**Product:** a battery quadcopter drone that sprays rice and field crops.

**Who and why**
- A rental firm hires it to growers by the week. Crews change, and machines get knocked, landed hard and hosed down.
- Growers need to treat wet or small fields where a tractor can't go.

**Work**
- Carries 20 litres (20 kg) of spray liquid.
- Flies 0.13 h with a full tank, at no more than 7.7 kW in hover.
- Sprays at least 4 L/min at 3 bar.

**Size and handling**
- Ready to fly: within 2.2 × 2.2 m, blades turning.
- Packed: within 1,400 × 900 × 850 mm, by one person without tools.
- At most 33 kg with battery and empty tank, so that two people can lift it.
- Tank and battery are exchanged by hand, without tools, within two minutes.

**Hard use**
- Takes a landing at 2 g with a full tank.
- Only the landing gear may come within 150 mm of the ground, because of stubble.
- A damaged arm or landing leg is replaced in the yard with hand tools within an hour.
- IP65; outdoor, wet, with crop chemicals and sun.

**Must fit what the firm owns**
- Battery: 14 cells, 51.8 V, 22 Ah, 7.2 kg. Its body is 89 × 236 mm, widening to 274 mm at the top; it is 290 mm high. Under the right shoulder, two sunk 8 mm contacts face down, 18 mm apart. A keyway 13 mm wide and 8 mm deep runs down the same side.
- Spray tips: 110-degree flat fan, size 015.

**Volume and price**
- 400 a year.
- Purchase price at most €9,000 without battery.

# The design

## What the brief asks of the structure

The machine is budgeted at 26 kg with battery. As drawn, with aluminium decks and arms, it is estimated at 29.7 kg, so I size everything for 50 kg at take-off.

- Hover: 50 × 9.81 / 4 = 123 N a rotor.
- Peak: 216 N a rotor, about 1.8 times hover, for gusts and braking.
- Landing at 2 g: 50 × 9.81 × 2 / 4 = 245 N a leg.
- Spray: a 015 tip passes 0.59 L/min at 3 bar. Six give 3.5 L/min, which is too little; eight give 4.7. Each arm carries two, and 20 litres last 4.3 minutes.

## Choices weighed

| Question | Chosen | Alternative | Why it loses |
|---|---|---|---|
| Propeller | 34 in (864 mm) | 30 in | Hover power rises with 1/diameter, to 8.7 kW. That takes 22 Ah in 0.13 h, the whole pack |
| | | 40 in | Hover torque rises with diameter, from 5.0 to 5.9 N m, above this motor's 5.6 |
| Tank | Hangs through the frame | Same tank on top of the deck | It is 475 mm high, so it would end at 952 mm; the limit is 850 |
| Arm tube | 40 × 1.5 mm | 30 × 1.5 mm | At peak thrust the rear rotor rises 24 mm instead of 10 |
| Decks and arms | Aluminium | Carbon | Saves only about 1.2 kg, and works against the price aim |

## One open bay, four arms ahead of it

Tank and battery drop through one bay between two side rails. No arm can cross it, so all four roots stand in the walls of a closed box ahead of it. With the canopy on top, the box houses the electronics. The price is unequal arms: 520 mm in front and 680 mm behind, from joint to rotor. The rotors stand 1,132 mm apart, so neighbouring discs clear each other by 268 mm.

Two 2.5 mm decks, 50 mm apart, hold roots, rails and walls. The tank stands on rubber seats at the deck's edge. A probe below opens its valve as it drops in, so there is no hose to connect.

## Folding arms that carry 147 N m

The rear joint sees 216 N × 0.68 m = 147 N m, the front one 112 N m. A threaded sleeve rides on each arm, screws onto the root and pulls on a cone, which draws the joint faces together. The hinge pin has 0.1 mm of play, so it doesn't stop them from closing.

Keeping the joint from tipping about its lower or upper edge at peak takes 147 N m / 24.7 mm = 6 kN in the sleeve. Hand tightening, at about 5 N m and a friction lever of roughly 9 mm, gives only about 0.5 kN. So the sleeve works as a tie already in hover, and the faces gape slightly on one side. It is estimated to hold 180 N m; strength and fretting are to be tested. An arm that gives way drops the machine, so the joint should hold 1.5 × 147 = 220 N m. It misses that by 40. How to make it stronger is to be worked out, at some cost in weight: 50 − 20 − 29.7 = 0.3 kg is free before hover passes 7.7 kW. A catch must keep the sleeve from unscrewing; its form depends on the stronger joint.

Rear arms fold 33° inward, then the front arms fold 115° back outside them. Spring clips hold them. Packed, the machine measures about 1,225 × 790 × 749 mm.

The rear tube's weakest section is at the two 5 mm antenna holes: 216 N × 498 mm / 1,405 mm³ = 77 MPa. The holes' edges see about 190 MPa. They must move to the tube's sides, where lift hardly strains them, and the antenna clamps, which cover the sides, need channels for the leads; these get a little longer. The channels are to be worked out: the clamp's ring is 4.5 mm thick, too little for a 2 mm lead to turn in.

## Rotor drive

| | Needed | Available |
|---|---|---|
| Hover torque | 4.7 to 5 N m | 5.6 N m rated, 9 N m peak |
| Top speed | 4,600 rpm | 110 rpm/V × 51.8 V = 5,700 rpm unloaded; less under load and on a low battery, to be tested |
| Battery current | 150 A hover, 380 A peak | socket 200 A, 400 A peak |

The motor drives the propeller directly, so there is no gearbox to maintain. Two 6001 bearings carry its shaft.

A 92 g blade, with its centre about 200 mm from the axis, pulls 0.092 × 0.2 × 482² = 4.3 kN at 4,600 rpm. Its 8 mm pivot stands in holder and cover, in double shear: 4,300 / (2 × 50) = 43 MPa. Bending governs: over the 16 mm between the middles of its two seats it reaches about 12 N m / 50 mm³ = 240 MPa, and soft 304 stainless yields at about 210. A stronger steel or a thicker pivot is to be worked out.

## Legs and spray forks

Each side has one bent 25 × 1.5 mm tube as two legs and a skid. The tube is stressed most in the bends between skid and legs: about 245 N × 135 mm / 614 mm³ = 54 MPa. A T-shaped block between the decks backs each front socket and leads its moment into both.

The nozzles hang under the rotors and end 201 mm above the ground.

## Materials and processes at 400 a year

| Pieces | Material | Process, and what it asks |
|---|---|---|
| Decks | aluminium 6061-T6 | cut from plate; rims chamfered 0.4 mm |
| Arm tubes | 6061-T6 | sawn tube; ends coned for the sleeve's O-ring |
| Fold roots, knuckles, sleeves | 6061-T6 | turned; roots and knuckles also milled |
| Walls, brackets, cradle | 5052-H32 | laser and brake; inside radius of one thickness |
| Rails, beam, leg blocks, sockets | 6063-T6 | extruded sections, sawn and drilled |
| Landing loops | 6061-T6 | bent over a mandrel in T4 temper, then aged; 100 mm radius |
| Motor bases, rotor caps, blade holders | 6061-T6 | bases and caps turned and milled; holders milled |
| Motor shafts | stainless steel 303 | turned; journal and hub seat ground |
| Motor mounts, clamp caps | A380 | die cast, 1,600 of each; draft, even walls |
| Tank | HDPE | rotationally moulded; 3 mm wall |
| Canopy | ASA | vacuum formed; 4° draft |
| Filler neck, filler cap | HDPE, PP | injection moulded |
| Nozzle forks | PA6-GF30 | injection moulded; open channel |
| Bay guides | HDPE | routed from sheet |
| Feet, tank seats | EPDM | moulded; extruded |

Stators, magnet rings, bearings, speed controllers, propeller blades, pumps, radar, avionics, antennas, valves and hose fittings are bought.

## Wires and liquid

Two 25 mm² leads run from the battery socket through the right rail to a power board between the decks. Each arm carries two power leads, a signal lead and an 8 mm spray hose in its tube. The hose passes outside the fold, where it can snag; it needs a guard, which isn't drawn yet. Slit rubber bungs close the roots where leads leave the electronics box. One pump feeds the front nozzles and one the rear.

## Building and servicing

1. Fix roots, walls, blocks and rails to the lower deck; close the upper deck.
2. Add landing gear, bay guides, valve cradle, battery socket, clips and pump set.
3. Fit arms with their motors and spray rods.
4. Lower the power board through the 140 × 120 mm hatch; add avionics and canopy.
5. Insert battery, then tank. Propellers go on last.

Legs are bonded into their sockets, and tubes onto their knuckles. The yard therefore changes a landing loop with its sockets, or an arm with its knuckle, as a unit.

## Check against the brief

- **20 litres:** the tank is estimated at 22 L to the brim; to be measured.
- **0.13 h at 7.7 kW:** 150 A × 0.13 h = 19.5 of 22 Ah; to be tested with the stronger arm joints, as little is left over.
- **4 L/min:** eight tips pass 4.7; pump delivery at 3 bar to be tested.
- **2.2 m square:** met, 1,996 mm.
- **Packed size:** met, about 1,225 × 790 × 749 mm. Folding by one person: to be tested.
- **33 kg:** estimated 29.7 kg; to be weighed.
- **Exchange in two minutes:** no tools needed, but the tank overhangs the battery and must come out first; to be tested.
- **2 g landing:** to be tested by drops.
- **150 mm clearance:** met, 201 mm at the nozzles.
- **Repair within an hour:** to be tested. An arm's leads must be drawn through its root.
- **IP65:** to be tested. It relies on gaskets, bungs and sealant in the seams.
- **Crop chemicals and sun:** not shown. Grades for the PC lenses, EPDM seals and HDPE tank are to be chosen by soaking and weathering samples.
- **Battery and tips:** sizes met. The bay leaves the 89 × 236 mm body 0.6 mm a side, a 10 mm key enters the 13 mm keyway, and 8 mm pins stand 18 mm apart; the nozzle bodies take 110-015 tips. The firm must still say whether its pack delivers 380 A at peak.
- **€9,000:** not costed. Aluminium instead of carbon, sawn sections, folded sheet and simple tank and canopy tools serve it.

The four drives are still unfused, and there is no wired stop button. The pilot disarms by radio, and the battery's own switch cuts all power. Once moved, the antenna holes need a fatigue test.

A short in an arm can start a fire, so each drive needs a fuse that carries its peak of 380 / 4 = 95 A but melts before the leads burn; its rating and its place on the power board are to be worked out.

The battery's switch lies between the rotors, so the loader wears a latching stop button with its own radio link. Its receiver sits on the avionics tray and reports to the flight controller. On the ground, this blocks all drives while the button is in or the link is lost; in flight it ignores both. The stop can't help if the flight controller itself fails, so it needs a second path that blocks the speed controllers directly, yet only on the ground; how is to be worked out. Its range, and how surely the controller tells ground from flight, are to be tested.

## Open points

Not yet in the model that follows; each holds up its release:
- arm joints: strength and catch
- antenna holes: new place, and channels in the clamps
- drives: fuses, and the stop's second path
- blade pivots: bending strength
- spray hoses: guard at the fold

design.py (build123d, millimetres) builds the pieces and their assembly, and ends with product, the parts list, where each made piece names the folder of its shop programs. Its other words: bodies: what moves as one, the first standing still; joins: how the copies of a body hold; joints: a tree, each at 0 in the pose drawn; stops: copies that meet at the end of a range; cables: drawn only; order: each copy with the way it comes from, and how far; show: about six seconds of the product at work; bends: pressed aside as the other moves; carries: the load of its use; yearly: how many are made in a year; spec: the ratings, loads, sizes and flows of such a product; drives: what moves each axis; tools: tool points with their payload; balances: it walks, flies, swims or balances; tolerances: datums, sizes and fits that matter, by piece. Part 1 of 4:

FILE: design.py
"""Agricultural spraying quadcopter, 20 litres. The nose points to -x, the left side is -y."""
import functools
import math
from collections import namedtuple

from build123d import *


UP, DOWN, AFT, FORE, RIGHT, LEFT = (0, 0, 1), (0, 0, -1), (1, 0, 0), (-1, 0, 0), (0, 1, 0), (0, -1, 0)
SIDES = (-1, 1)
PITCH = {3: 0.5, 4: 0.7, 5: 0.8, 6: 1.0, 8: 1.25}
CLEAR = {3: 3.4, 4: 4.5, 5: 5.5, 6: 6.6}
CLINCH = {3: (4.2, 6.3, 1.5), 4: (5.4, 7.9, 2), 6: (8.7, 11, 4)}  # self-clinching nuts: shank, body, height
RIVET_NUTS, RIVET_HEAD = {3: (5, 9), 6: (9, 14)}, 0.5  # blind rivet nuts with a small head: shank, length
UNIT_THREAD = 11  # depth of the M4 holes in bought units
sin, cos, tan = (lambda a, f=f: f(math.radians(a)) for f in (math.sin, math.cos, math.tan))

Drilling = namedtuple("Drilling", "at along d depth tap thread", defaults=(0, 0))
Strip = namedtuple("Strip", "path width t windows tabs", defaults=((), ()))
Window = namedtuple("Window", "leg along across length height r", defaults=(0, 0))
Arm = namedtuple("Arm", "name end side sweep length fold fork spin clock")


def bored(at, along, d, depth):
    return Drilling(tuple(at), tuple(along), d, depth)


def tapped(at, along, size, thread, depth=None):
    """A tapped hole; its tap drill runs three pitches further."""
    return Drilling(tuple(at), tuple(along), round(size - PITCH[size], 2), depth or thread + 3 * PITCH[size], size, thread)


def both(points):
    """Points and their twins across the middle plane."""
    return [(p[0], s * p[1], *p[2:]) for p in points for s in SIDES]


def closed(half):
    """A symmetric outline from its half."""
    return [*half, *[(a, -b) for a, b in reversed(half) if b]]


def spot(place, *point):
    return (place * Pos(*point)).position


# ---- Rotor plan
ARM_Z = 450
ROTOR_OFFSET = 566
FRONT_SWEEP, FRONT_LENGTH, FRONT_FOLD, FRONT_FORK = 50, 520, 115, 8
REAR_SWEEP, REAR_LENGTH, REAR_FOLD, REAR_FORK = 33, 680, 33, 16
ARMS = [Arm("front left", -1, -1, FRONT_SWEEP, FRONT_LENGTH, FRONT_FOLD, FRONT_FORK, 1, 75),
        Arm("front right", -1, 1, FRONT_SWEEP, FRONT_LENGTH, FRONT_FOLD, FRONT_FORK, -1, 150),
        Arm("rear left", 1, -1, REAR_SWEEP, REAR_LENGTH, REAR_FOLD, REAR_FORK, -1, 150),
        Arm("rear right", 1, 1, REAR_SWEEP, REAR_LENGTH, REAR_FOLD, REAR_FORK, 1, 78)]
heading = lambda arm, sweep: arm.side * (90 - arm.end * (90 - sweep))
PODS = [Pos(a.end * ROTOR_OFFSET, a.side * ROTOR_OFFSET, ARM_Z) * Rot(0, 0, heading(a, a.sweep)) for a in ARMS]
HINGES = [pod * Pos(-a.length, 0, 0) for a, pod in zip(ARMS, PODS)]
FOLDS = [hinge * Rot(90 + 90 * a.side, 0, 0) for a, hinge in zip(ARMS, HINGES)]  # +y is the side that the arm folds to

# ---- Arm fold, along x from the joint face; the lock is of the sleeve type
TUBE_D, TUBE_WALL = 40, 1.5
TUBE_BORE = TUBE_D - 2 * TUBE_WALL
TUBE_LEAD_IN, TUBE_LEAD_ANGLE = 2.5, 15  # ISO 3601-2: the tube's ends are narrower than the bore of the sleeve's O-ring
FOLD_D, FOLD_BORE, BELL_D, BELL_DEPTH = 49.4, 20, 23, 4  # both bores flare toward the joint face, for the leads
FOLD_THREAD, FOLD_PITCH, THREAD_FROM, THREAD_TO, RELIEF_D = 52, 4, -32, -16, 43  # a stub trapezoidal thread 52 x 4 on the root
FOLD_MINOR, FOLD_MAJOR, FOLD_TIP, FOLD_FLANKS = 49.5, 52.4, 1.7, 30  # floors of the root's and the sleeve's groove, their width, and the angle between the flanks
ROOT_CHAMFER, SLEEVE_CHAMFER = 1.3, 1.4  # both ends of each thread are chamfered past its floor
ROOT_BAR, ROOT_WIDTH, ROOT_HEIGHT, ROOT_FROM, ROOT_TO, ROOT_BORE, ROOT_BORE_TO = 60, 44, 50, -86, -38, 34, -24
ROOT_SCREWS = both([(-47, 10), (-77, 10)])
WALL_SCREW_X, WALL_SCREW_Z = -62, 12
ROOT_SIDE_HOLES = [tapped((WALL_SCREW_X, s * ROOT_WIDTH / 2, z * WALL_SCREW_Z), (0, -s, 0), 4, 17, 20) for s in SIDES for z in SIDES]
PIN_D, PIN_LENGTH, PIN_OFFSET, PIN_SEAT, PIN_EYE = 6, 30, 16, 5.98, 6.1  # the eye's play lets the joint faces close without loading the pin
LUG_R, LUG_FILLET, LUG_ROOM, TONGUE, SLOT = 7, 3.2, 10, 18, 18.2
CONE_X, KNUCKLE_HEAD, KNUCKLE_END, SPIGOT_D = 22, 26, 140, 36.8  # the spigot runs on past the hose slot, and doubles the tube there
WAY_D, WAY_FROM, DRILL_POINT, HOLLOW_D, HOLLOW_FROM = 25, 10, 140, 32, 44  # the knuckle is drilled out in two steps
SLEEVE_D, SLEEVE_TO, SLEEVE_BORE, SLEEVE_LIP, SLEEVE_TRAVEL = 59, 35, 49.8, 40.4, 52
SLEEVE_RELIEF, SLEEVE_GRIP = (52.6, -15, -9), (-26, 16)
SEAL_X, SEAL_BORE, SEAL_CORD, SEAL_GROOVE = 30.5, 39.5, 2, (43.3, 2.7)  # O-ring in the sleeve's lip, squeezed 17% on the tube; its drag keeps the sleeve, shut or drawn back
CROSS_BOLT_X = SLEEVE_TO + SLEEVE_TRAVEL + 4.75  # it lies across, in the arm's neutral plane, and stops the sleeve
HOSE_IN_X, HOSE_OUT_X, HOSE_SLANT, HOSE_SLOT_W = 109, -68, 35, 10
ROOT_SLOT, POD_SLOT = (HOSE_IN_X + 3, 24), (HOSE_OUT_X - 1, 20)  # middle and length of the hose slots
POWER_LEAD_D, SIGNAL_LEAD_D, COAX_D = 6.5, 3, 2
BUNG_X, BUNG_T = -19, 8  # a slit rubber bung in each root shuts the electronics bay off from the arm
BUNG_POWER, BUNG_SIGNAL, BUNG_COAX = (-2.5, 4.2), (6, 0), (3.8, 5.5)  # y and z of the leads; the thick ones lie furthest from the pin
FOLDED = [fold * Pos(0, PIN_OFFSET, 0) * Rot(0, 0, a.fold) * Pos(0, -PIN_OFFSET, 0) for a, fold in zip(ARMS, FOLDS)]

# ---- Spring clips keep the folded arms. A rear one stands on its rail, a front one on a shoe at the rear root; a buffer's stud holds each on its spacer
FRONT_CLIP_X, REAR_CLIP_X = 146, 136  # along the folded arm
ARM_CLIP_WIDTH, ARM_CLIP_T, ARM_CLIP_MOUTH, ARM_CLIP_PINCH, ARM_CLIP_BASE = 25, 0.8, 28, 0.3, 21
BUFFER_D, BUFFER_H, CLIP_SPACERS, BUFFER_STUDS = 20, 10, (10, 17), (18, 28)  # front, rear
CLIP_BACK = TUBE_D / 2 + BUFFER_H + ARM_CLIP_T
FRONT_CLIP_FOOT = CLIP_BACK + CLIP_SPACERS[0]
SHOE_LENGTH, SHOE_HEIGHT, SHOE_FLOOR, SHOE_POCKET = 22, 38, 5, 8.5

# ---- Drive pod, x outward from the rotor axis, z from the tube's axis
TUBE_END = 45
MOTOR_D = 104
MOUNT_TOP, MOUNT_BOTTOM, MOUNT_FLOOR, MOUNT_WALL, MOUNT_TAIL, TAIL_WIDTH = 46, 13, 16, 2.5, -80, 64
CLAMP_FROM, CLAMP_TO, CLAMP_GAP, CLAMP_WALL, CLAMP_EAR, EAR_WIDTH = -42, 38, 1, 3, 16, 10
EARS_X, CLAMP_SCREW_Y = (-32, 27), 26.5
CLAMP_SCREWS = both([(x, CLAMP_SCREW_Y) for x in EARS_X])
CLAMP_RIB_D, CLAMP_RIB_Z = 51, -2.5  # a rib under the saddle ties each pair of ears, and is deepest in the middle
MOTOR_SCREWS = both([(s * 44 * cos(62), 44 * sin(62)) for s in SIDES])
MOTOR_SEAT, LID_BOSS, LID_PAD, CAST_FILLET = 38, 4.7, 40, 0.6
LID_T, LID_SCREWS, PHASE_X, PHASE_WINDOW, PHASE_PITCH = 2, both([(-73, 25)]), -58, (21, 25), 8
LEAD_X, LEAD_HOLE = 10, 20  # the leads' way from the tube into the tray
POD_PIN_X, POD_PIN_D, POD_PIN_LENGTH, POD_PIN_SEAT, POD_PIN_HOLE = -25, 4, 8, 3.98, 4.1  # a dowel in the tube sets the rotor upright
DRAIN_Y, DRAIN_D = 40, 3  # rain runs out of the tray on both sides of the tube
ESC_PAD, ESC_SIZE, ESC_X = 24, (60, 40, 14), -43
ROD_X, ROD_SEAT, ROD_SCREW_Y = 15, -34, 15.5
LAMP_X, LAMP_END, LAMP_D, LAMP_WALL, LAMP_SCREW_Z, LAMP_LOBE, LAMP_BOARD_D = 39, 65, 45, 2.3, -29.5, 14, 39.6
LOBE_HEIGHT, LOBE_FLOOR, BOARD_T = 12, 3, 1.6
MOUNT_HOLES = [*[tapped((x, y, CLAMP_GAP), UP, 4, 10) for x, y in CLAMP_SCREWS],
               *[tapped((x, y, MOUNT_TOP), DOWN, 3, 8, 9) for x, y in LID_SCREWS],
               *[bored((x, y, MOUNT_TOP), DOWN, CLEAR[4], 11) for x, y in MOTOR_SCREWS],
               *[bored((0, s * DRAIN_Y, MOUNT_BOTTOM), UP, DRAIN_D, 5) for s in SIDES], bored((LEAD_X, 0, ESC_PAD), DOWN, LEAD_HOLE, 10)]
POD_PIN_BORE = bored((POD_PIN_X, 0, ESC_PAD), DOWN, POD_PIN_SEAT, 8)
CLAMP_HOLES = [*[bored((x, y, -CLAMP_GAP), DOWN, CLEAR[4], CLAMP_EAR + 2) for x, y in CLAMP_SCREWS],
               *[tapped((ROD_X, s * ROD_SCREW_Y, ROD_SEAT), UP, 4, 9) for s in SIDES],
               tapped((LAMP_X, 0, LAMP_SCREW_Z), FORE, 3, 6.5)]

# ---- Motor: a 96 x 20 outrunner on two 6001 bearings, its inside
BEARING_BORE, BEARING_D, BEARING_W = 12, 28, 8  # ISO 15, size 6001
BEARING_SEAT, JOURNAL_D = BEARING_D + 0.02, BEARING_BORE + 0.01  # the outer rings slide in and are bonded; only the inner rings are pressed
BASE_Z = MOUNT_TOP + LID_T
BASE_D, BASE_FLANGE, BASE_SHOULDER, BASE_TUBE, BASE_LIP, BASE_TOP = 98, 54, 46, 39.95, 24, 84.5
BASE_PILOT, PILOT_HEIGHT, LID_BORE = 34, 1.5, 34.3
BASE_SCALLOPS = [(52, 0, 24), (-52, 0, 24), (0, 50, 13), (0, -50, 13)]
LOWER_BEARING_Z, UPPER_BEARING_Z = BASE_Z + 0.3, 74
STATOR_D, STATOR_BORE, STATOR_Z, STATOR_H, STATOR_TEETH = 96, 40, 60, 20, 36
RING_Z, RING_TOP, RING_BORE, MAGNET_BORE, MAGNETS = 59, 87, 100.7, 96.8, 42
CAP_TOP, CAP_PLATE, CAP_SPIGOT, CAP_SPIGOT_Z, CAP_RECESS = 94, 3, 100.6, 83, 96
HUB_D, HUB_Z, HUB_TOP, BOSS_D, CAP_BORE = 44, 86, 96, 17, 13
VENTS, VENT_D, VENT_R = 8, 12, 35
SHAFT_FIT, SHAFT_HEAD, SHAFT_TOP, SHAFT_Z = CAP_BORE + 0.03, 18, 100, LOWER_BEARING_Z + 0.5
SPACER_D, SPACER_BORE = 16.5, 12.1
SHAFT_WASHER_T = 2  # DIN 7349: it spans from the screw's head to the bearing's inner ring
SPACER_LENGTH = UPPER_BEARING_Z - LOWER_BEARING_Z - BEARING_W

# ---- Propeller, 34 x 11 inch
PROP_D, PROP_PITCH, BLADE_PIVOT, BLADE_ROOT, BLADE_T, BLADE_WASHER = 864, 279, 35, 28, 8.8, 1
WAVE_T, WAVE_GAP = 0.5, 0.7  # a wave washer gives each blade its friction
HOLDER_TOP, BLOCK_LENGTH, BLOCK_WIDTH, HOLDER_END, HOLDER_BORE, COVER_T = 108, 41.6, 34, 22, 18.05, 4
BLOCK_TOP = HOLDER_TOP + BLADE_T + 2 * BLADE_WASHER + WAVE_GAP
HUB_SCREWS = both([(11, 11), (-11, 11)])  # four locked screws round the shaft's head carry the torque either way
PIVOT_D, PIVOT_SHOULDER, PIVOT_THREAD, PIVOT_EYE, PIVOT_PROUD = 8, 20, 11, 8.1, 0.1  # ISO 7379, tightened on its shoulder; its head stays just clear of the cover
PIVOT_HEAD_Z = BLOCK_TOP + COVER_T + PIVOT_PROUD
PIVOT_SEAT = HOLDER_TOP + PIVOT_SHOULDER - PIVOT_HEAD_Z
BLADE_Z = HOLDER_TOP + BLADE_WASHER + BLADE_T / 2
# span from the pivot, chord, thickness, share of the full pitch angle, how far the chord's middle trails
BLADE_ROWS = [(16, 27, 8.4, 0, 0), (30, 27, 8.4, 0.1, 0), (55, 38, 8.2, 0.55, 2), (85, 60, 7.8, 0.95, 5), (125, 66, 7.2, 1, 5),
              (190, 62, 6, 1, 4), (260, 53, 4.8, 1, 3), (330, 42, 3.6, 1, 3), (380, 31, 2.6, 1, 4), (PROP_D / 2 - BLADE_PIVOT, 18, 1.6, 1, 8)]

# ---- Spray rod and fork, z from the tube's axis
ROD_D, ROD_WALL, PLUG_D, PLUG_FLANGE, PLUG_SPIGOT, PLUG_LENGTH, PLUG_BORE = 20, 1.5, 42, 5, 16.9, 22, 12
ROD_TOP = ROD_SEAT - PLUG_FLANGE
FORK_TOP, FORK_SOCKET_TOP, FORK_PAD, FORK_DEPTH, FORK_WALL = -136, -118, -178, 14, 2.8
NOZZLE_Y, FORK_KNEES, FORK_END_D, FORK_MIDDLE_D, FORK_SOCKET_D = 85, (16, 70), 25, 28.5, 25.6
FORK_FILLET = FORK_WALL / 2
ROD_END = FORK_TOP + 1  # the rod stops on the fillet at the floor of its socket
NOZZLE_STEM, NOZZLE_CAP_Z, NOZZLE_END_Z, NOZZLE_INLET_Z = 12, -221, -249, -160
CLIP_ZS, CLIP_REACH, TEE_Z = (-88, -111), 24, -128
HOSE_D, SUCTION_D, PUMP_INLET_D = 8, 12, 10

# ---- Antenna clamp on each rear arm
ANTENNA_X, CLAMP_RING, CLAMP_WIDTH, TOWER_WIDTH, TOWER_TOP, STUB_WIDTH, STUB_BOTTOM, SLIT, JAW_Y, JAW_Z = 182, 49, 16, 26, 38, 14, -33, 4.5, -36, 10
JAW_SCREW_Y, BUSH_D, BUSH_TOP = -30, 5, 19.8
ANTENNA_HOLES = [tapped((0, 0, TOWER_TOP), DOWN, 8, 22, 25), tapped((0, 0, STUB_BOTTOM), UP, 6, 16, 19),
                 bored((0, JAW_SCREW_Y, JAW_Z), DOWN, CLEAR[4], JAW_Z), tapped((0, JAW_SCREW_Y, -JAW_Z), UP, 4, 9, 10.5)]

# ---- Frame: two decks with rails and walls between them
DECK_T = 2.5
DECK_BREAK, DECK_OPENING = 0.4, 25  # the chamfer on the outline, and on each window or slot whose rim is longer than this
DECK_FLOOR, DECK_CEILING = ARM_Z - ROOT_HEIGHT / 2, ARM_Z + ROOT_HEIGHT / 2
DECK_BOTTOM, DECK_TOP = DECK_FLOOR - DECK_T, DECK_CEILING + DECK_T
on_fold = lambda k, x, y: tuple(spot(FOLDS[k], x, y, 0))[:2]
RAIL_Y, RAIL_W, RAIL_WALL, RAIL_FROM, RAIL_TO, BOLT_Y = 137.5, 25, 2, -21, 162, 144
RAIL_BOLTS, CHEEK_BOLTS = (-10, 40, 80), (120, 170)
BOLT_SLEEVE, SLEEVE_HOLE = 7, 7.2  # sleeves keep the bolts from crushing the box sections
RAIL_PLUG_T, PLUG_SLIT, RAIL_LEAD_Y, MAIN_LEAD_D = 4, 2, 134.5, 10  # the main leads are 25 mm2
BEAM_X, BEAM_W, BEAM_HALF, BEAM_BOLTS = 198, 20, 114, (-95, 95)
DECK_EAR = ROOT_WIDTH / 2 + 2.5
DECK_HALF = [(-473, -46), (-430.5, -84), (-302, -123), on_fold(0, ROOT_TO + 2, -DECK_EAR), on_fold(0, ROOT_TO + 2, DECK_EAR),
             on_fold(2, ROOT_TO + 2, -DECK_EAR), on_fold(2, ROOT_TO + 2, DECK_EAR + 4), (150, -153), (163, -167), (197, -167), (197, -134), (BEAM_X + 11, -122)]
BAY_HALF = [(-66, -106), (91, -106), (91, -122), (184.6, -122)]
HATCH = (-287, 140, 120)  # the power board comes out through it
LEG_BLOCK_X, LEG_BLOCK_Y, LEG_BLOCK_BOLTS = -259, 101, [(-13, 0), (13, 0), (0, -28)]  # a T block backs each front socket, and leads its moment into both decks
LEG_BLOCK_HALF = [(-34, 5), (-5, 5), (-5, 18), (7, 18)]  # y, x
FRONT_LEG_BOLTS, NOSE_PILLARS = both([(LEG_BLOCK_X + x, LEG_BLOCK_Y + y) for x, y in LEG_BLOCK_BOLTS]), both([(-412, 48)])
WALL_T, WALL_H, TAB_LENGTH, TAB_HEIGHT = 1.5, ROOT_HEIGHT - 0.4, 12, 2  # the tabs end below the chamfers of their slots
WALL_OFFSET = (ROOT_WIDTH + WALL_T) / 2
BULKHEAD_X, LEAD_Y, LEAD_Z, GROMMET_HOLE = -72, 108, 11, 16
PDB_X, PDB_SIZE, PDB_T, PDB_POSTS = -292, (120, 114), 2.6, both([(-54, 51), (54, 51)])
# Power leads end in ring lugs, which pass the folds' bores, on press-fit terminals under the hatch. Screw sizes and hole pitches key plus against minus
DRIVE_TERMINALS = [[(28, s * (y + 5)), (46, s * (y - 5))] for y in (45, 25) for s in SIDES]  # for each arm: plus M5 and minus M4, 160 A each
MAIN_TERMINALS, LUG_PITCHES, TERMINAL_H = [(10, 10), (10, -10)], (16, 20), 7  # each pole has two M6 terminals of 250 A under a two-hole lug
TERMINAL_PINS, TERMINAL_GRID, TERMINAL_HOLE = {4: 4, 5: 4, 6: 5}, 2.54, 1.475  # by thread, the pins along each side; their plated holes
SMALL_PLUGS = [(-33.5, -28), (-8, 32), (-8, 44)]  # XT30 sockets for the power module and the pumps
POST_H, POST_D = 10, 4.2
TRAY_X, TRAY_T, TRAY_POSTS = -300, 2, both([(-366, 44), (-232, 67)])
TRAY_HALF = [(-78, 54), (30, 54), (55, 75), (78, 75)]
TRAY_SLOTS, TRAY_SLOT = [(-322, 0)], (88, 18)
DECK_GROMMETS, DECK_GROMMET_HOLE = [(-184, 64), (-420, 0)], 18  # all grommets are slit, and close round each lead
PUMP_LEADS = [(4.8 * cos(a), 4.8 * sin(a), d) for a, d in ((180, 4), (0, 4), (120, 2.5), (60, 2.5), (240, 2.5), (300, 2.5))]  # two pumps' supplies and signals, radar, flow meter
WHIPS = both([(-323, 68)])
BAY_VENT, BAY_VENT_HOLE, BAY_VENT_BORE, BAY_VENT_STEM = (-385, 66), 12.3, 8, 10  # the sealed bay and its barometer breathe through the lower deck
RAIL_CLIP_X, RAIL_CLIP_Y = tuple(spot(FOLDED[3], REAR_CLIP_X, 0, 0))[:2]
REAR_CLIP_FOOT = RAIL_CLIP_Y - RAIL_Y - RAIL_W / 2 - RIVET_HEAD
TAIL_LAMP_Z, TAIL_LAMP_SCREWS = 480, (-26, 26)
TAIL_SCREW_Z = 467


def meet(p, q, r, s):
    """Where the line through p and q crosses that through r and s."""
    a, b, c = Vector(*q) - Vector(*p), Vector(*s) - Vector(*r), Vector(*r) - Vector(*p)
    return tuple(Vector(*p) + a * (c.cross(b).Z / a.cross(b).Z))[:2]


flank = lambda k, s: (on_fold(k, ROOT_FROM, s * WALL_OFFSET), on_fold(k, ROOT_TO, s * WALL_OFFSET))
wall_screws = lambda leg, along: [Window(leg, along, s * WALL_SCREW_Z, CLEAR[4] + 0.5) for s in SIDES]
WALL_LAP, NOSE_TABS = 12, ((1, 55), (2, 35), (2, 105), (4, 28))  # the tabs stand in slots of both decks
NOSE_PATH = [on_fold(0, WALL_SCREW_X - WALL_LAP, -WALL_OFFSET), meet(*flank(0, -1), (0, -123), (1, -123)), (-301, -118.5), (-428, -80), (-468.5, -44), (-468.5, -0.4)]
NOSE_WALL = Strip(NOSE_PATH, WALL_H, WALL_T, wall_screws(0, WALL_LAP), [Window(leg_no, along, 0, TAB_LENGTH, WALL_H + 2 * TAB_HEIGHT) for leg_no, along in NOSE_TABS])
SIDE_PATH = [on_fold(0, WALL_SCREW_X + 20, WALL_OFFSET), meet(*flank(0, 1), *flank(2, -1)), on_fold(2, WALL_SCREW_X + 20, -WALL_OFFSET)]
SIDE_PLATE = Strip(SIDE_PATH, WALL_H, WALL_T, [*wall_screws(0, 20), *wall_screws(1, math.dist(*SIDE_PATH[1:]) - 20)])
BULKHEAD_HALF = [on_fold(2, WALL_SCREW_X + WALL_LAP, WALL_OFFSET), meet(*flank(2, 1), (BULKHEAD_X, 0), (BULKHEAD_X, 1))]
BULKHEAD_GROMMETS = [(LEAD_Y, LEAD_Z), (LEAD_Y, -LEAD_Z), (-LEAD_Y, 0)]
BULKHEAD = Strip(closed(BULKHEAD_HALF), WALL_H, WALL_T, [*wall_screws(0, WALL_LAP), *wall_screws(2, math.dist(*BULKHEAD_HALF) - WALL_LAP),
                                                         *[Window(1, y - BULKHEAD_HALF[1][1], z, GROMMET_HOLE) for y, z in BULKHEAD_GROMMETS]])

# ---- Landing gear: each loop lies in a plane that leans inward
LEG_D, LEG_WALL, SKID_Y, SKID_Z, LOOP_LEAN, LOOP_R = 25, 1.5, 255, 28, 15, 100
SKID_FROM, SKID_TO, FRONT_RAKE, REAR_RAKE, FRONT_LEG_TOP, REAR_LEG_TOP = -315, 324, 29, 37, 408, 458
FOOT_D, FOOT_LENGTH, FOOT_WAIST, FOOT_BORE, FOOT_RIB, FOOT_PITCH = 2 * SKID_Z, 64, 44, 23.5, 11, 20
FEET_X = (SKID_FROM + FOOT_LENGTH / 2, SKID_TO - FOOT_LENGTH / 2)
LOOPS = [Pos(0, s * SKID_Y, SKID_Z) * Rot(s * LOOP_LEAN, 0, 0) for s in SIDES]
SOCKET_BORE, LEG_SCREW_BACK, LEG_SCREW_HOLE, SOCKET_WALL = 25.2, 20, 5.2, 18.5  # each leg is bonded in its socket and bolted through


def leg(end):
    """The front (-1) or rear (1) leg in the loop's plane: where it leaves the bend, its way upward and its length."""
    x, rake, top = (SKID_FROM, FRONT_RAKE, FRONT_LEG_TOP) if end < 0 else (SKID_TO, REAR_RAKE, REAR_LEG_TOP)
    start = Vector(x + end * LOOP_R * cos(rake), 0, LOOP_R * (1 + sin(rake)))
    return start, Vector(-end * sin(rake), 0, cos(rake)), ((top - SKID_Z) / cos(LOOP_LEAN) - start.Z) / cos(rake)


def leg_point(end, side, back, out=0):
    """A point on a leg in the frame, back from its top and out from the loop's plane."""
    start, way, length = leg(end)
    return spot(LOOPS[side > 0], *(start + way * (length - back) + Vector(0, side * out, 0)))


socket_face = lambda z: SKID_Y - (z - SKID_Z) * tan(LOOP_LEAN) + SOCKET_WALL / cos(LOOP_LEAN)
FRONT_SOCKET_FLANGE, FRONT_SOCKET_TOP, FRONT_SOCKET_BOTTOM = DECK_BOTTOM - 10, DECK_BOTTOM - 4, 376
# section (y, z), then the two sawn ends as x at the upper face and their slope
SOCKETS = {-1: ([(66, DECK_BOTTOM), (124, DECK_BOTTOM), (130, FRONT_SOCKET_TOP), (socket_face(FRONT_SOCKET_TOP), FRONT_SOCKET_TOP), (socket_face(FRONT_SOCKET_BOTTOM), FRONT_SOCKET_BOTTOM),
                 (140, FRONT_SOCKET_BOTTOM), (126, FRONT_SOCKET_FLANGE - 6), (114, FRONT_SOCKET_FLANGE), (66, FRONT_SOCKET_FLANGE)], DECK_BOTTOM, (-285, 30), (-227, 30)),
           1: ([(124, DECK_CEILING), (socket_face(DECK_CEILING), DECK_CEILING), (socket_face(DECK_FLOOR), DECK_FLOOR), (124, DECK_FLOOR)], DECK_CEILING, (RAIL_TO + 1, 0), (199, -38))}
SOCKET_TOP_SCREW, SOCKET_BOTTOM_SCREWS = (191, 129), [(172, 159), (191, 129)]


def socket_holes(end, side):
    at, inward = leg_point(end, side, LEG_SCREW_BACK, SOCKET_WALL), leg_point(end, side, 0) - leg_point(end, side, 0, 1)
    through = [bored(at, inward, CLEAR[5], 10), tapped(at, inward, 5, 44, 47)]
    if end < 0:
        return [*through, *[bored((x, y, DECK_BOTTOM), DOWN, CLEAR[5], 13) for x, y in FRONT_LEG_BOLTS if y * side > 0]]
    return [*through, bored((CHEEK_BOLTS[1], side * BOLT_Y, DECK_CEILING), DOWN, CLEAR[5], ROOT_HEIGHT + 3),
            tapped((SOCKET_TOP_SCREW[0], side * SOCKET_TOP_SCREW[1], DECK_CEILING), DOWN, 5, 11),
            *[tapped((x, side * y, DECK_FLOOR), UP, 5, 11) for x, y in SOCKET_BOTTOM_SCREWS]]


# ---- Canopy: side view (x, z), half plan at the rim, and three points on each shoulder facet
CANOPY_Z, CANOPY_WALL, CANOPY_R, CANOPY_FLANGE, CANOPY_DRAFT, GASKET_T = DECK_TOP + 3.2, 2, 7, 9, 4, 4.5
CANOPY_SIDE = [(-480, 440), (-480, 513), (-350, 563), (-227, 595), (-199, 440)]
CANOPY_PLAN = [(-460, -40), (-424, -72), (-300, -110), (-228, -114), (-195, -92)]  # the nose leans back for draft
CANOPY_SHOULDER = [(-425, -70, 504), (-215, -110, 556), (-235, -52, 593)]
CANOPY_SCREWS, CANOPY_ROOT, CANOPY_FLANGE_T = both([(-445.5, 60), (-363, 96.2), (-240, 118.7), (-201.6, 42)]), 1, 2.3  # the sheet thins less at the flange
CANOPY_POST = 8  # the screws seat on these standoffs, which hold the gasket at 29% squeeze

# ---- Tank: three faceted rooms and a handle. Each room: side view (x, z), half plan, half end view (z, y), edge radius
TANK_WALL, TANK_BLEND, TANK_DRAFT, BELLY_Z, SUMP_Z, NECK_Y = 3, 7, 1.5, DECK_TOP + 6, 278, 100
SUMP_PAD, SUMP_PAD_D = 1, 52  # a flat pad stands out of the drafted floor, as the seat of the valve boss's weld
TANK_ROOMS = [([(-203, BELLY_Z), (-223, 592), (-150, 668), (80, 668), (80, BELLY_Z)], [(-240, -86), (-66, -150), (44, -150), (90, -70)], [(470, -150), (632, -150), (690, -62)], 18),
              ([(-28, 544), (-28, 632), (25, 704), (228, 704), (231, 578)], [(-60, -141), (40, -146), (196, -98), (240, -42)], [(520, -160), (645, -160), (715, -66)], 20),
              ([(-63, 296), (-63, 600), (81, 600), (81, SUMP_Z + SUMP_PAD), (12, SUMP_Z + SUMP_PAD)], [(-80, -NECK_Y), (100, -NECK_Y)], [(270, -110), (620, -110)], 16)]
HANDLE_PATH, HANDLE_SECTION, HANDLE_BEND = [(-168, 622), (-116, 713), (22, 714), (48, 672)], (46, 28), 22
FLUTES_X, FLUTE_R, FLUTE_DEPTH, FLUTE_Z = (-18, 36), 20, 4, (322, 385)
DETENT_Z, DETENT_R, DETENT_DEPTH = 463, 10, 2.5  # a groove on each side of the neck, for the seat's lip
TICKS_X, TICKS_Z, TICK_PITCH, TICKS = -12, 512, 14, 8
FILLER_X, FILLER_D, FILLER_TOP, FILLER_HOLE, FILLER_CAP_D = 114, 114, 742, 88, 124
FILLER_PITCH, FILLER_FROM, FILLER_TURNS, FILLER_CREST, CAP_BORE_D, CAP_ROOT, CAP_CREST = 4, 726, 2, 117.6, 118.6, 118.4, 114.6  # the threads overlap 1.5 a side
CAP_THREAD, RIDGE_TIP, THREAD_TIP, THREAD_ANGLE, THREAD_PLAY = (13, 26), 1.3, 1.6, 40, 0.54  # the span of the cap's thread; the widths of the neck's crest and of the cap's groove floor
CAP_CHAMFER = (CAP_BORE_D - CAP_CREST) / 2  # both ends of that thread are chamfered past its floor
CAP_RIBS, CAP_RIB = 24, (3, 3.2, 30)  # grip ribs: deep, wide, high
NECK_Z, NECK_BOSS, NECK_FLANGE, NECK_SPIGOT, NECK_BORE, NECK_LIP = 706, 122, 119, 112, 107, 3.5
FILLER_CAP_Z, FILLER_CAP_WALL, CAP_GASKET_T, CAP_GASKET_SQUEEZE, VENT_HOLE = 710, 3.2, 4, 1.1, 6
CAP_GASKET_D, CAP_POCKET, CAP_INSIDE = (97, 114), 2.4, FILLER_TOP + CAP_GASKET_T - CAP_GASKET_SQUEEZE - FILLER_CAP_Z
# The tank drops over a probe on the cradle and may stand 3 mm high or low on it; the outlet lies wholly below the tank
VALVE_X, VALVE_HOLE, VALVE_THREAD, VALVE_MOUTH, VALVE_GAP, CRADLE_Z, CRADLE_Y = 40, 42, 36, -4, 3, 258, 113
PROBE_D, PROBE_BORE, PROBE_SOCKET, PROBE_TOP, PROBE_SEAL_Z, PROBE_SEAL, VALVE_PORT_Z, VALVE_PORT_D = 16, 9, 16.3, 31.5, 26, (13, 2), 5.8, 8
SEAT_X, SEAT_LENGTH, SEAT_PRELOAD, SEAT_LIP = 6, 72, 0.4, 3.5
SEAT_FACE, SEAT_BEAD = NECK_Y + 2.5, NECK_Y - DETENT_DEPTH - SEAT_PRELOAD
SEAT_SECTION = [(SEAT_FACE, DETENT_Z + 4), (SEAT_BEAD, DETENT_Z + 0.7), (SEAT_BEAD, DETENT_Z - 0.7), (SEAT_FACE, DETENT_Z - 4), (SEAT_FACE + SEAT_LIP, DETENT_Z - 4), (SEAT_FACE + SEAT_LIP, DECK_CEILING - 3),
                (114, DECK_CEILING - 3), (114, DECK_CEILING), (106, DECK_CEILING), (106, DECK_TOP), (128, DECK_TOP), *[(y, BELLY_Z + y * tan(TANK_DRAFT)) for y in (128, NECK_Y + 8)], (SEAT_FACE, DECK_TOP + 3)]

# ---- Battery and its bay
BATTERY_X, BATTERY_SIZE, BATTERY_Z, LEDGE_Y, LEDGE_TOP, BATTERY_TOP = 139.5, (89, 236), 272, 137, 499.8, 552
KEY_WIDTH, KEY_Y, KEY_PLAY, KEY_FLARE, BATTERY_LEAD_IN = 10, 111.5, 1.5, 5, 4  # a tooth on the upper deck lets the pack in one way round only
# The socket floats on two posts. Its pins stand on a plinth, which the pack covers like a cup and seals on a gasket
CONTACTS_X, CONTACT_Y, CONTACT_D, CONTACT_TOP = (108, 126), 128, 8, DECK_TOP + 19.5
PLINTH, PLINTH_X, SOCKET_FLANGE, SOCKET_GASKET, SOCKET_GASKET_T, SOCKET_SQUEEZE = (32, 12, 7), sum(CONTACTS_X) / 2, 2, (37, 17), 3, 0.9
SOCKET_SCREWS, SOCKET_POST, SOCKET_FLOAT = [(83, CONTACT_Y), (144, CONTACT_Y)], 8, 0.9
TAILS_X, TAIL_Y, TAIL_SLOT = (98, 109), 133.7, 12.6  # its potted leads drop through a slot in deck and rail, lugs first
GUIDE_X, GUIDE_Y, GUIDE_R, GUIDE_RAMP = 94.4, 118.6, 4.2, 5  # the ramps are wider than the play that the decks leave the pack
GUIDE_T, GUIDE_HOLE = 20, BOLT_SLEEVE - 0.1  # pressed-in sleeves keep the bolts' force off the plastic
GUIDE_PLAN = [(-20, NECK_Y + 2), (69, NECK_Y + 2), (83, 89), (83, 76), (GUIDE_X, 76), (GUIDE_X, GUIDE_Y), (181, GUIDE_Y), (181, 151), (-20, 151)]
GUIDE_WINDOWS = [(15, 122, 56, 26), (68, 121, 30, 22)]
CHEEK_T, CHEEK_TOP, LATCH_X, LATCH_T, LATCH_REACH, LATCH_SINK = 12, 500, 145, 3, 14, 5.4
LATCH_FLAT, LATCH_TAIL, LATCH_SWING, STOP_R, STOP_PIN, STOP_SEAT, STOP_SLOT = 5, 19, 90, 7.5, (3, 10), 2.98, 3.4  # a pin in a curved slot stops it at shut and at open
LATCH_SHOULDER, LATCH_THREAD = 10, 9.5  # ISO 7379; an O-ring 6 x 2 under its head, squeezed 20%, gives the latch its friction
CHEEK_SIDE = [(112, DECK_TOP), (196, DECK_TOP), (185, 492), (162, CHEEK_TOP), (112, CHEEK_TOP)]
CHEEK_HOLES = [*[tapped((x, 0, DECK_TOP), UP, 5, 11.5) for x in CHEEK_BOLTS], tapped((LATCH_X, 0, CHEEK_TOP), DOWN, 5, 16.5, 19), bored((LATCH_X, 0, CHEEK_TOP), DOWN, 6.1, LATCH_SINK)]
STOP_HOLE = bored((LATCH_X + STOP_R, 0, CHEEK_TOP), DOWN, STOP_SEAT, 10)

# ---- Brackets of sheet. Pump bracket: path (x, z); camera bracket and cradle: path (y, z)
BRACKET_T = 3
BRACKET_TOP = DECK_BOTTOM - BRACKET_T / 2
PUMPS_X, PUMP_FLOOR, PUMP_FEET, PORT_Z, PORT_Y = (-232, -166), 279, both([(-19, 30), (19, 30)]), 322, 52
PUMP_CHEEKS, PUMP_LIP, PUMP_SCREW_Y = (-264, -120), 22, 32
RADAR_X, RADAR_Z, RADAR_EAR_X, RADAR_EAR_T = -179, 243, sum(PUMPS_X) / 2, 4
RADAR_SCREWS = both([(RADAR_EAR_X, 55)])  # outside the radar's disc: radar and pumps come off from below
METER_Z, METER_BACK, METER_LUG = 376, PUMP_CHEEKS[1] + BRACKET_T / 2, 4
METER_SCREWS = [(-14, METER_Z + s * 27) for s in SIDES]
HOSE_LANES = [(PUMP_CHEEKS[0] - 8, 385), (PUMP_CHEEKS[1] + 20, METER_Z + 25)]  # x and z where the right arms' hoses cross, outside the cheeks, which keep them off the pump rotors
PUMP_PATH = [(PUMP_CHEEKS[0] - PUMP_LIP, BRACKET_TOP), (PUMP_CHEEKS[0], BRACKET_TOP), (PUMP_CHEEKS[0], PUMP_FLOOR), (PUMP_CHEEKS[1], PUMP_FLOOR), (PUMP_CHEEKS[1], BRACKET_TOP), (PUMP_CHEEKS[1] + PUMP_LIP, BRACKET_TOP)]
PUMP_SCREWS = both([(PUMP_CHEEKS[0] - 14, PUMP_SCREW_Y), (PUMP_CHEEKS[1] + 14, PUMP_SCREW_Y)])
PUMP_BRACKET = Strip(PUMP_PATH, 90, BRACKET_T, [
    *[Window(leg_no, along, s * PUMP_SCREW_Y, CLEAR[4] + 0.5) for leg_no, along in ((0, PUMP_LIP - 14), (4, 14)) for s in SIDES],
    *[Window(2, x + dx - PUMP_CHEEKS[0], dy, CLEAR[4]) for x in PUMPS_X for dx, dy in PUMP_FEET],
    Window(1, 44, 0, 54, 62, 8), Window(1, 105, 0, 48, 62, 8), Window(3, 35, 0, 46, 62, 8)], [Window(2, RADAR_EAR_X - PUMP_CHEEKS[0], 0, 18, 128, 4)])
PUMP_BRACKET_HOLES = [bored((METER_BACK, z, -y), FORE, CLINCH[4][0], 5.5) for y, z in METER_SCREWS] + [bored((x, PUMP_FLOOR + BRACKET_T / 2, -y), LEFT, CLINCH[4][0], 5.5) for x, y in RADAR_SCREWS]
CAMERA_X, CAMERA_HALF, CAMERA_Z, CAMERA_SCREW_Y = -390, 30, 378, 14
CAMERA_SIDE = [(-424, 397), (-404, 408), (-364, 408), (-364, 347), (-411, 347)]
CAMERA_BRACKET = Strip([(s * (CAMERA_HALF + BRACKET_T / 2), z) for s, z in ((-1, CAMERA_Z - 10), (-1, BRACKET_TOP), (1, BRACKET_TOP), (1, CAMERA_Z - 10))], 40, BRACKET_T, [
    *[Window(leg_no, along, s * 10, CLEAR[4]) for leg_no, along in ((0, 10), (2, BRACKET_TOP - CAMERA_Z)) for s in SIDES],
    *[Window(1, CAMERA_HALF + BRACKET_T / 2 + s * CAMERA_SCREW_Y, 0, CLEAR[4]) for s in SIDES]])
CRADLE_X, CRADLE_TOP, CRADLE_FOOT, VALVE_SCREW_Y = RAIL_BOLTS[-1], DECK_BOTTOM - GUIDE_T - BRACKET_T / 2, 6, 22  # its feet end flush with the rails
CRADLE_HALF = [(BOLT_Y + CRADLE_FOOT, CRADLE_TOP), (CRADLE_Y, CRADLE_TOP), (CRADLE_Y, CRADLE_Z)]
CRADLE = Strip([*[(-y, z) for y, z in CRADLE_HALF], *CRADLE_HALF[::-1]], 20, BRACKET_T, [
    *[Window(2, CRADLE_Y + s * VALVE_SCREW_Y, VALVE_X - CRADLE_X, CLEAR[4] + 0.5) for s in SIDES], Window(0, CRADLE_FOOT, 0, CLEAR[5]), Window(4, BOLT_Y - CRADLE_Y, 0, CLEAR[5])],
    [Window(2, CRADLE_Y, -21, 100, 62, 10)])  # hung from both rails


# ---- Features that many pieces share
def drill(holes):
    """Cuts the holes from the piece that is being built; threads stand at their major diameter."""
    for h in holes:
        mouth = Plane(h.at, z_dir=h.along).offset(-0.3)
        add(Solid.make_cylinder(h.d / 2, h.depth + 0.3, mouth), mode=Mode.SUBTRACT)
        if h.tap:
            add(Solid.make_cylinder(h.tap / 2, h.thread + 0.3, mouth), mode=Mode.SUBTRACT)


def outline(points, plane=Plane.XY, r=0, inset=0):
    """A polygon on a plane, moved in by inset, with its corners rounded to r."""
    area = sum(a[0] * b[1] - a[1] * b[0] for a, b in zip(points, [*points[1:], points[0]]))
    with BuildSketch(plane) as sketch:
        Polygon(*(points if area > 0 else points[::-1]), align=None)
        if inset:
            offset(amount=-inset, kind=Kind.INTERSECTION)
        if r:
            fillet(sketch.vertices(), r)
    return sketch.sketch


def drafted(sketch, plane, amount, angle):
    """A sketch laid on a plane and extruded from it with draft."""
    with BuildPart() as part:
        extrude(sketch, amount=amount, dir=UP)
        draft(part.faces().filter_by(Plane.XY, reverse=True), Plane.XY, angle)
    return plane * part.part.solid()


def peg(x, y, z0, z1, d0, d1=None):
    """An upright round from z0 to z1, tapered if d1 is given."""
    plane = Plane((x, y, z0), z_dir=(0, 0, z1 - z0))
    return Solid.make_cone(d0 / 2, d1 / 2, abs(z1 - z0), plane) if d1 else Solid.make_cylinder(d0 / 2, abs(z1 - z0), plane)


def bar(a, b, d):
    return Solid.make_cylinder(d / 2, (Vector(b) - Vector(a)).length, Plane(a, z_dir=Vector(b) - Vector(a)))


def helix(base_d, tip_d, tip, flanks, pitch, z, turns):
    """A coarse ridge, or the room of a groove, from the diameter base_d to tip_d. It starts 30 degrees past +x, at the height z, and comes in half turns."""
    sunk = base_d / 2 + math.copysign(0.2, base_d - tip_d)
    base = tip + abs(2 * sunk - tip_d) * tan(flanks / 2)
    with BuildPart() as half_turn:
        sweep(outline([(sunk, -base / 2), (tip_d / 2, -tip / 2), (tip_d / 2, tip / 2), (sunk, base / 2)], Plane.XZ), path=Edge.make_helix(pitch, pitch / 2, base_d / 2), is_frenet=True)
    return [Pos(0, 0, z + k * pitch / 2) * Rot(0, 0, 30 + 180 * k) * half_turn.part for k in range(2 * turns)]


def block(x0, x1, y0, y1, z0, z1):
    return Solid.make_box(x1 - x0, y1 - y0, z1 - z0, Plane((x0, y0, z0)))


# ---- Tank
@functools.cache
def tank_room(k, wall):
    """One faceted room of the tank, wall inside its skin."""
    side, plan, end, r = TANK_ROOMS[k]
    with BuildPart() as room:
        add(drafted(outline(side, inset=r), Plane.XZ, 170, TANK_DRAFT))
        mirror(about=Plane.XZ)
        extrude(outline(closed(plan), inset=r), amount=800, mode=Mode.INTERSECT)
        extrude(outline([(y, z) for z, y in closed(end)], Plane.YZ, inset=r), amount=300, both=True, mode=Mode.INTERSECT)
        offset(amount=r - wall, kind=Kind.ARC)
    return room.part


def creases(part, inside=False):
    """The edges where two faces meet at an angle; with inside, only the hollow corners."""
    normals = {}
    for face in part.faces():
        for edge in face.edges():
            if edge.length > 0.01:
                normals.setdefault(edge, []).append(face.normal_at(edge @ 0.5))
    hollow = lambda edge, a, b: a.get_angle(b) > 25 and part.is_inside(edge @ 0.5 + (a - b).normalized() * 0.05)
    return [edge for edge, pair in normals.items() if len(pair) == 2 and pair[0].get_angle(pair[1]) > 2 and (not inside or hollow(edge, *pair))]


@functools.cache
def tank_body(wall=0):
    """The tank as a solid, or with wall the room in it."""
    with BuildPart() as body:
        for k in range(len(TANK_ROOMS)):
            add(tank_room(k, wall))
        fillet(creases(body.part), TANK_BLEND + wall)
        with BuildLine(Plane.XZ) as grip:
            FilletPolyline(*HANDLE_PATH, radius=HANDLE_BEND)
        with BuildSketch(Plane(grip.line @ 0, x_dir=RIGHT, z_dir=grip.line % 0)):
            SlotOverall(HANDLE_SECTION[0] - 2 * wall, HANDLE_SECTION[1] - 2 * wall)
        sweep(path=grip.line)
        fillet(creases(body.part), TANK_BLEND + wall)
        for x, y in both([(x, NECK_Y + FLUTE_R - FLUTE_DEPTH) for x in FLUTES_X]):
            with BuildSketch(Plane.XZ.offset(-y)):
                with Locations((x, sum(FLUTE_Z) / 2)):
                    SlotCenterToCenter(FLUTE_Z[1] - FLUTE_Z[0], 2 * (FLUTE_R + wall), rotation=90)
                split(bisect_by=Plane.YZ.offset(x))
            revolve(axis=Axis((x, y, 0), UP), mode=Mode.SUBTRACT)
        for s in SIDES:
            y = s * (NECK_Y + DETENT_R - DETENT_DEPTH)
            with BuildSketch(Plane.XZ.offset(-y)):
                with Locations((SEAT_X, DETENT_Z)):
                    SlotCenterToCenter(SEAT_LENGTH + 2, 2 * (DETENT_R + wall))
                split(bisect_by=Plane.XZ.offset(-DETENT_Z))
            revolve(axis=Axis((0, y, DETENT_Z), AFT), mode=Mode.SUBTRACT)
        fillet([edge for edge in creases(body.part) if edge.center().Z < DECK_CEILING and abs(edge.center().Y) > NECK_Y - 10], TANK_BLEND - wall)
        add(peg(FILLER_X, 0, NECK_Z - 7 - wall, NECK_Z - wall, NECK_BOSS + 20 - 0.6 * wall, NECK_BOSS - 0.6 * wall))
        add(peg(VALVE_X, 0, SUMP_Z + 7 + wall, SUMP_Z + wall, SUMP_PAD_D + 20 - 0.6 * wall, SUMP_PAD_D - 0.6 * wall))
        if not wall:
            half = -TANK_ROOMS[0][1][1][1]
            for k in range(TICKS):  # level scale
                for s in SIDES:
                    z, reach = TICKS_Z + k * TICK_PITCH, 9 if k % 2 else 14
                    add(bar((TICKS_X - reach, s * (half - 0.4), z), (TICKS_X + reach, s * (half - 0.4), z), 2))
    return body.part


TANK_OUTLET = bored((VALVE_X, 0, SUMP_Z), UP, VALVE_HOLE, 14)


def make_tank():
    with BuildPart() as tank:
        add(tank_body())
        add(tank_body(TANK_WALL), mode=Mode.SUBTRACT)
        add(peg(FILLER_X, 0, NECK_Z - 10, NECK_Z + 1, NECK_SPIGOT + 0.3), mode=Mode.SUBTRACT)
        drill([TANK_OUTLET])
    return tank.part


# ---- Canopy
@functools.cache
def canopy_body(wall=0):
    """The canopy as a solid above its rim, or with wall the room in it."""
    with BuildPart() as body:
        extrude(outline(closed(CANOPY_PLAN), Plane.XY.offset(CANOPY_Z), inset=CANOPY_R), amount=125, taper=CANOPY_DRAFT)
        extrude(outline(CANOPY_SIDE, Plane.XZ, inset=CANOPY_R), amount=130, both=True, mode=Mode.INTERSECT)
        for s in SIDES:
            a, b, c = (Vector(x, s * y, z) for x, y, z in CANOPY_SHOULDER)
            split(bisect_by=Plane(a, z_dir=(b - a).cross(c - a) * s).offset(-CANOPY_R), keep=Keep.BOTTOM)
        offset(amount=CANOPY_R - wall, kind=Kind.ARC)
        split(bisect_by=Plane.XY.offset(CANOPY_Z))
    return body.part


def canopy_rim(out):
    """The outline of the canopy's rim, moved outward."""
    rear = meet(*CANOPY_SIDE[-2:], (0, CANOPY_Z), (1, CANOPY_Z))[0]
    plan = [*CANOPY_PLAN[:-1], meet(*CANOPY_PLAN[-2:], (rear, 0), (rear, 1))]
    return outline(closed(plan), r=max(CANOPY_R + out, 3), inset=-out)

CANOPY_HOLES = [bored((x, y, CANOPY_Z), UP, 5, CANOPY_FLANGE_T + 1.7) for x, y in CANOPY_SCREWS]


def on_flange(wall, z0, z1):
    """The canopy's outside (wall 0) or inside, blended into a flange."""
    with BuildPart() as shape:
        add(canopy_body(wall))
        extrude(Plane.XY.offset(z0) * canopy_rim(CANOPY_FLANGE), amount=z1 - z0)
        top = shape.faces().filter_by(Plane.XY).sort_by()[-1]
        fillet(top.inner_wires()[0].edges(), CANOPY_ROOT + wall)
    return shape.part


def make_canopy():
    with BuildPart() as canopy:
        add(on_flange(0, CANOPY_Z, CANOPY_Z + CANOPY_FLANGE_T))
        add(on_flange(CANOPY_WALL, CANOPY_Z - 5, CANOPY_Z), mode=Mode.SUBTRACT)
        drill(CANOPY_HOLES)
    return canopy.part


def make_canopy_gasket():
    with BuildPart() as gasket:
        with BuildSketch():
            add(canopy_rim(CANOPY_FLANGE))
            add(canopy_rim(0), mode=Mode.SUBTRACT)
            with Locations(*CANOPY_SCREWS):
                Circle(POST_D / 2 + 0.1, mode=Mode.SUBTRACT)
        extrude(amount=GASKET_T)
    return gasket.part


def make_filler_neck():
    """Spin-welded into the tank's filler hole."""
    r, top = FILLER_D / 2, FILLER_TOP - NECK_Z
    with BuildPart() as neck:
        with BuildSketch(Plane.XZ) as half:
            Polygon((NECK_BORE / 2, -3), (NECK_SPIGOT / 2 - 0.4, -3), (NECK_SPIGOT / 2, 0), (NECK_FLANGE / 2, 0), (NECK_FLANGE / 2 - 0.05, 2.5), (r, 3), (r, top - 2), (r - 0.8, top), (FILLER_HOLE / 2, top),
                    (FILLER_HOLE / 2 + 0.1, top - NECK_LIP), (NECK_BORE / 2 - 0.5, top - NECK_LIP), align=None)
            fillet([v for v in half.vertices() if abs(v.X - NECK_BORE / 2 + 0.5) < 0.01], 2)
            fillet([v for v in half.vertices() if abs(v.X - r) < 0.01 and v.Y < 4], 1.5)
        revolve(axis=Axis.Z)
        for ridge in helix(FILLER_D, FILLER_CREST, RIDGE_TIP, THREAD_ANGLE, FILLER_PITCH, FILLER_FROM - NECK_Z, FILLER_TURNS):
            add(ridge)
    return neck.part


@functools.cache
def cap_moulding():
    """Stands on its rim, with stock inside for the thread."""
    r, bore, stock, top = FILLER_CAP_D / 2, CAP_BORE_D / 2, CAP_CREST / 2 - 0.3, CAP_INSIDE + FILLER_CAP_WALL
    with BuildPart() as cap:
        with BuildSketch(Plane.XZ) as half:
            Polygon((bore + 0.2, 0), (r, 0), (r - 0.6, top), (VENT_HOLE / 2 + 0.1, top), (VENT_HOLE / 2, CAP_INSIDE), (stock - 0.3, CAP_INSIDE), (stock, CAP_THREAD[0] + bore - stock), (bore, CAP_THREAD[0]), align=None)
            fillet(half.vertices().group_by(Axis.Y)[-1].sort_by(Axis.X)[-1], 3)
        revolve(axis=Axis.Z)
        with BuildSketch(mode=Mode.PRIVATE) as rib:
            RectangleRounded(*CAP_RIB[:2], 1.2)
        with PolarLocations(r, CAP_RIBS):
            add(drafted(rib.sketch, Plane.XY, CAP_RIB[2], 1))
    return cap.part


CAP_GROOVE_Z = FILLER_FROM - FILLER_CAP_Z + THREAD_PLAY / 2 - 2 * FILLER_PITCH


def make_filler_cap():
    """The thread and its run-out are turned into the moulding; the gasket sticks in the pocket behind them."""
    with BuildPart() as cap:
        add(cap_moulding())
        add(peg(0, 0, 0, CAP_THREAD[1], CAP_CREST), mode=Mode.SUBTRACT)
        add(peg(0, 0, CAP_THREAD[1] - CAP_CHAMFER, CAP_THREAD[1], CAP_CREST, CAP_BORE_D), mode=Mode.SUBTRACT)
        add(peg(0, 0, CAP_THREAD[1], CAP_INSIDE - CAP_POCKET, CAP_BORE_D), mode=Mode.SUBTRACT)
        for groove in helix(CAP_CREST, CAP_ROOT, THREAD_TIP, THREAD_ANGLE, FILLER_PITCH, CAP_GROOVE_Z, 5):
            add(groove, mode=Mode.SUBTRACT)
    return cap.part


def make_cap_gasket():
    with BuildPart() as gasket:
        with BuildSketch():
            Circle(CAP_GASKET_D[1] / 2)
            Circle(CAP_GASKET_D[0] / 2, mode=Mode.SUBTRACT)
        extrude(amount=CAP_GASKET_T)
    return gasket.part


def make_tank_seat():
    """A rubber profile on the deck's edge: the tank stands on it, and its hanging lip springs into the groove in the tank's neck."""
    with BuildPart() as seat:
        extrude(outline(SEAT_SECTION, Plane.YZ), amount=SEAT_LENGTH / 2, both=True)
    return seat.part


# ---- Frame
def leg_plane(strip, k):
    """The middle plane of a leg of a folded strip: x along it from its first corner, y up."""
    a, b = Vector(*strip.path[k]), Vector(*strip.path[k + 1])
    return Plane(a, x_dir=b - a, z_dir=(b - a).cross(Vector(UP)))


def window(w):
    with BuildSketch() as shape:
        with Locations((w.along, w.across)):
            if not w.height:
                Circle(w.length / 2)
            elif w.r:
                RectangleRounded(w.length, w.height, w.r)
            else:
                Rectangle(w.length, w.height)
    return shape.sketch


def folded(strip):
    """Sheet bent along a path of corners, with an inside radius of one thickness."""
    with BuildPart() as part:
        with BuildSketch():
            with BuildLine():
                FilletPolyline(*strip.path, radius=1.5 * strip.t)
            trace(line_width=strip.t)
        extrude(amount=strip.width / 2, dir=UP, both=True)
        for tab in strip.tabs:
            extrude(leg_plane(strip, tab.leg) * window(tab), amount=strip.t / 2, both=True)
        for w in strip.windows:
            extrude(leg_plane(strip, w.leg) * window(w), amount=strip.t, both=True, mode=Mode.SUBTRACT)
    return part.part


def make_nose_wall():
    return folded(NOSE_WALL)


def make_side_plate():
    return folded(SIDE_PLATE)


def make_bulkhead():
    return folded(BULKHEAD)


def make_pump_bracket():
    with BuildPart() as bracket:
        add(folded(PUMP_BRACKET))
        drill(PUMP_BRACKET_HOLES)
    return bracket.part


def make_camera_bracket():
    return folded(CAMERA_BRACKET)


def make_valve_cradle():
    return folded(CRADLE)


ROOT_PLAN_SCREWS = [on_fold(k, x, y) for k in range(4) for x, y in ROOT_SCREWS]
DECK_BOLTS = [*ROOT_PLAN_SCREWS, *FRONT_LEG_BOLTS, *NOSE_PILLARS, *both([(x, BOLT_Y) for x in (*RAIL_BOLTS, *CHEEK_BOLTS)]), *[(BEAM_X, y) for y in BEAM_BOLTS]]
PDB_PLACES = [(PDB_X + x, y) for x, y in PDB_POSTS]
CAMERA_SCREWS = both([(CAMERA_X, CAMERA_SCREW_Y)])
LOWER_DECK_HOLES = [bored((x, y, DECK_T), DOWN, d, 7) for places, d in ((PUMP_SCREWS + CAMERA_SCREWS, CLINCH[4][0]), (WHIPS, CLINCH[6][0]), (PDB_PLACES, POST_D)) for x, y in places]
UPPER_DECK_HOLES = [bored((x, y, DECK_T), DOWN, POST_D, 6) for x, y in (*CANOPY_SCREWS, *SOCKET_SCREWS, *TRAY_POSTS)]


def deck(bolts, rounds, windows, holes):
    with BuildPart() as plate:
        with BuildSketch():
            add(outline(closed(DECK_HALF), r=4))
            add(outline(closed(BAY_HALF), r=4), mode=Mode.SUBTRACT)
            with Locations(*DECK_BOLTS, *bolts):
                Circle(CLEAR[5] / 2, mode=Mode.SUBTRACT)
            for x, y, d in rounds:
                with Locations((x, y)):
                    Circle(d / 2, mode=Mode.SUBTRACT)
            for x, length, width in windows:
                with Locations((x, 0)):
                    RectangleRounded(length, width, 12, mode=Mode.SUBTRACT)
            for tab in NOSE_WALL.tabs:
                at = leg_plane(NOSE_WALL, tab.leg)
                centre, turn = at.from_local_coords((tab.along, 0, 0)), math.degrees(math.atan2(at.x_dir.Y, at.x_dir.X))
                for s in SIDES:
                    with Locations((centre.X, s * centre.Y)):
                        Rectangle(TAB_LENGTH + 1, WALL_T + 0.7, rotation=s * turn, mode=Mode.SUBTRACT)
        extrude(amount=DECK_T)
        drill(holes)
    return plate.part


def open_edges(plate):
    """The edges of a deck that hands, leads and tabs meet, on both faces."""
    return [edge for face in plate.faces().filter_by(Plane.XY) for wire in face.wires() if wire.length > DECK_OPENING for edge in wire.edges()]


def make_lower_deck():
    with BuildPart() as plate:
        add(deck(both(SOCKET_BOTTOM_SCREWS), [*[(x, y, DECK_GROMMET_HOLE) for x, y in DECK_GROMMETS], (*BAY_VENT, BAY_VENT_HOLE)], [], LOWER_DECK_HOLES))
        chamfer(open_edges(plate), DECK_BREAK)
    return plate.part


def tail_slot():
    with BuildSketch() as slot:
        with Locations((sum(TAILS_X) / 2, TAIL_Y)):
            SlotCenterToCenter(TAILS_X[1] - TAILS_X[0], TAIL_SLOT)
    return slot.sketch


def make_upper_deck():
    with BuildPart() as plate:
        add(deck(both([SOCKET_TOP_SCREW]), [], [HATCH], UPPER_DECK_HOLES))
        with BuildSketch():
            with Locations((BATTERY_X, KEY_Y)):
                RectangleRounded(KEY_WIDTH, 14, 3, align=(Align.CENTER, Align.MIN))
        extrude(amount=DECK_T)
        extrude(tail_slot(), amount=DECK_T, mode=Mode.SUBTRACT)
        chamfer(open_edges(plate), DECK_BREAK)
    return plate.part


LEG_BLOCK_PLAN = [(x, y) for y, x in closed(LEG_BLOCK_HALF)]
LEG_BLOCK_HOLES = [tapped((x, y, s * ROOT_HEIGHT / 2), (0, 0, -s), 5, 15) for x, y in LEG_BLOCK_BOLTS for s in SIDES]


def make_leg_block():
    with BuildPart() as backing:
        extrude(outline(LEG_BLOCK_PLAN), amount=ROOT_HEIGHT / 2, both=True)
        drill(LEG_BLOCK_HOLES)
    return backing.part


# The shoe's back lies on the side plate at y = 0, and its face is parallel to the folded front arm.
SHOE = Pos(WALL_SCREW_X, -ROOT_WIDTH / 2 - WALL_T, 0)
SHOE_SEAT = (FOLDS[2] * SHOE).inverse() * FOLDED[0] * Pos(FRONT_CLIP_X, FRONT_CLIP_FOOT, 0)
SHOE_SLANT = FRONT_SWEEP + FRONT_FOLD + REAR_SWEEP - 180
SHOE_DEPTH = SHOE_SEAT.position.X * tan(SHOE_SLANT) - SHOE_SEAT.position.Y
SHOE_THREAD = tapped(SHOE_SEAT.position, (-sin(SHOE_SLANT), cos(SHOE_SLANT), 0), 6, 15, 17)
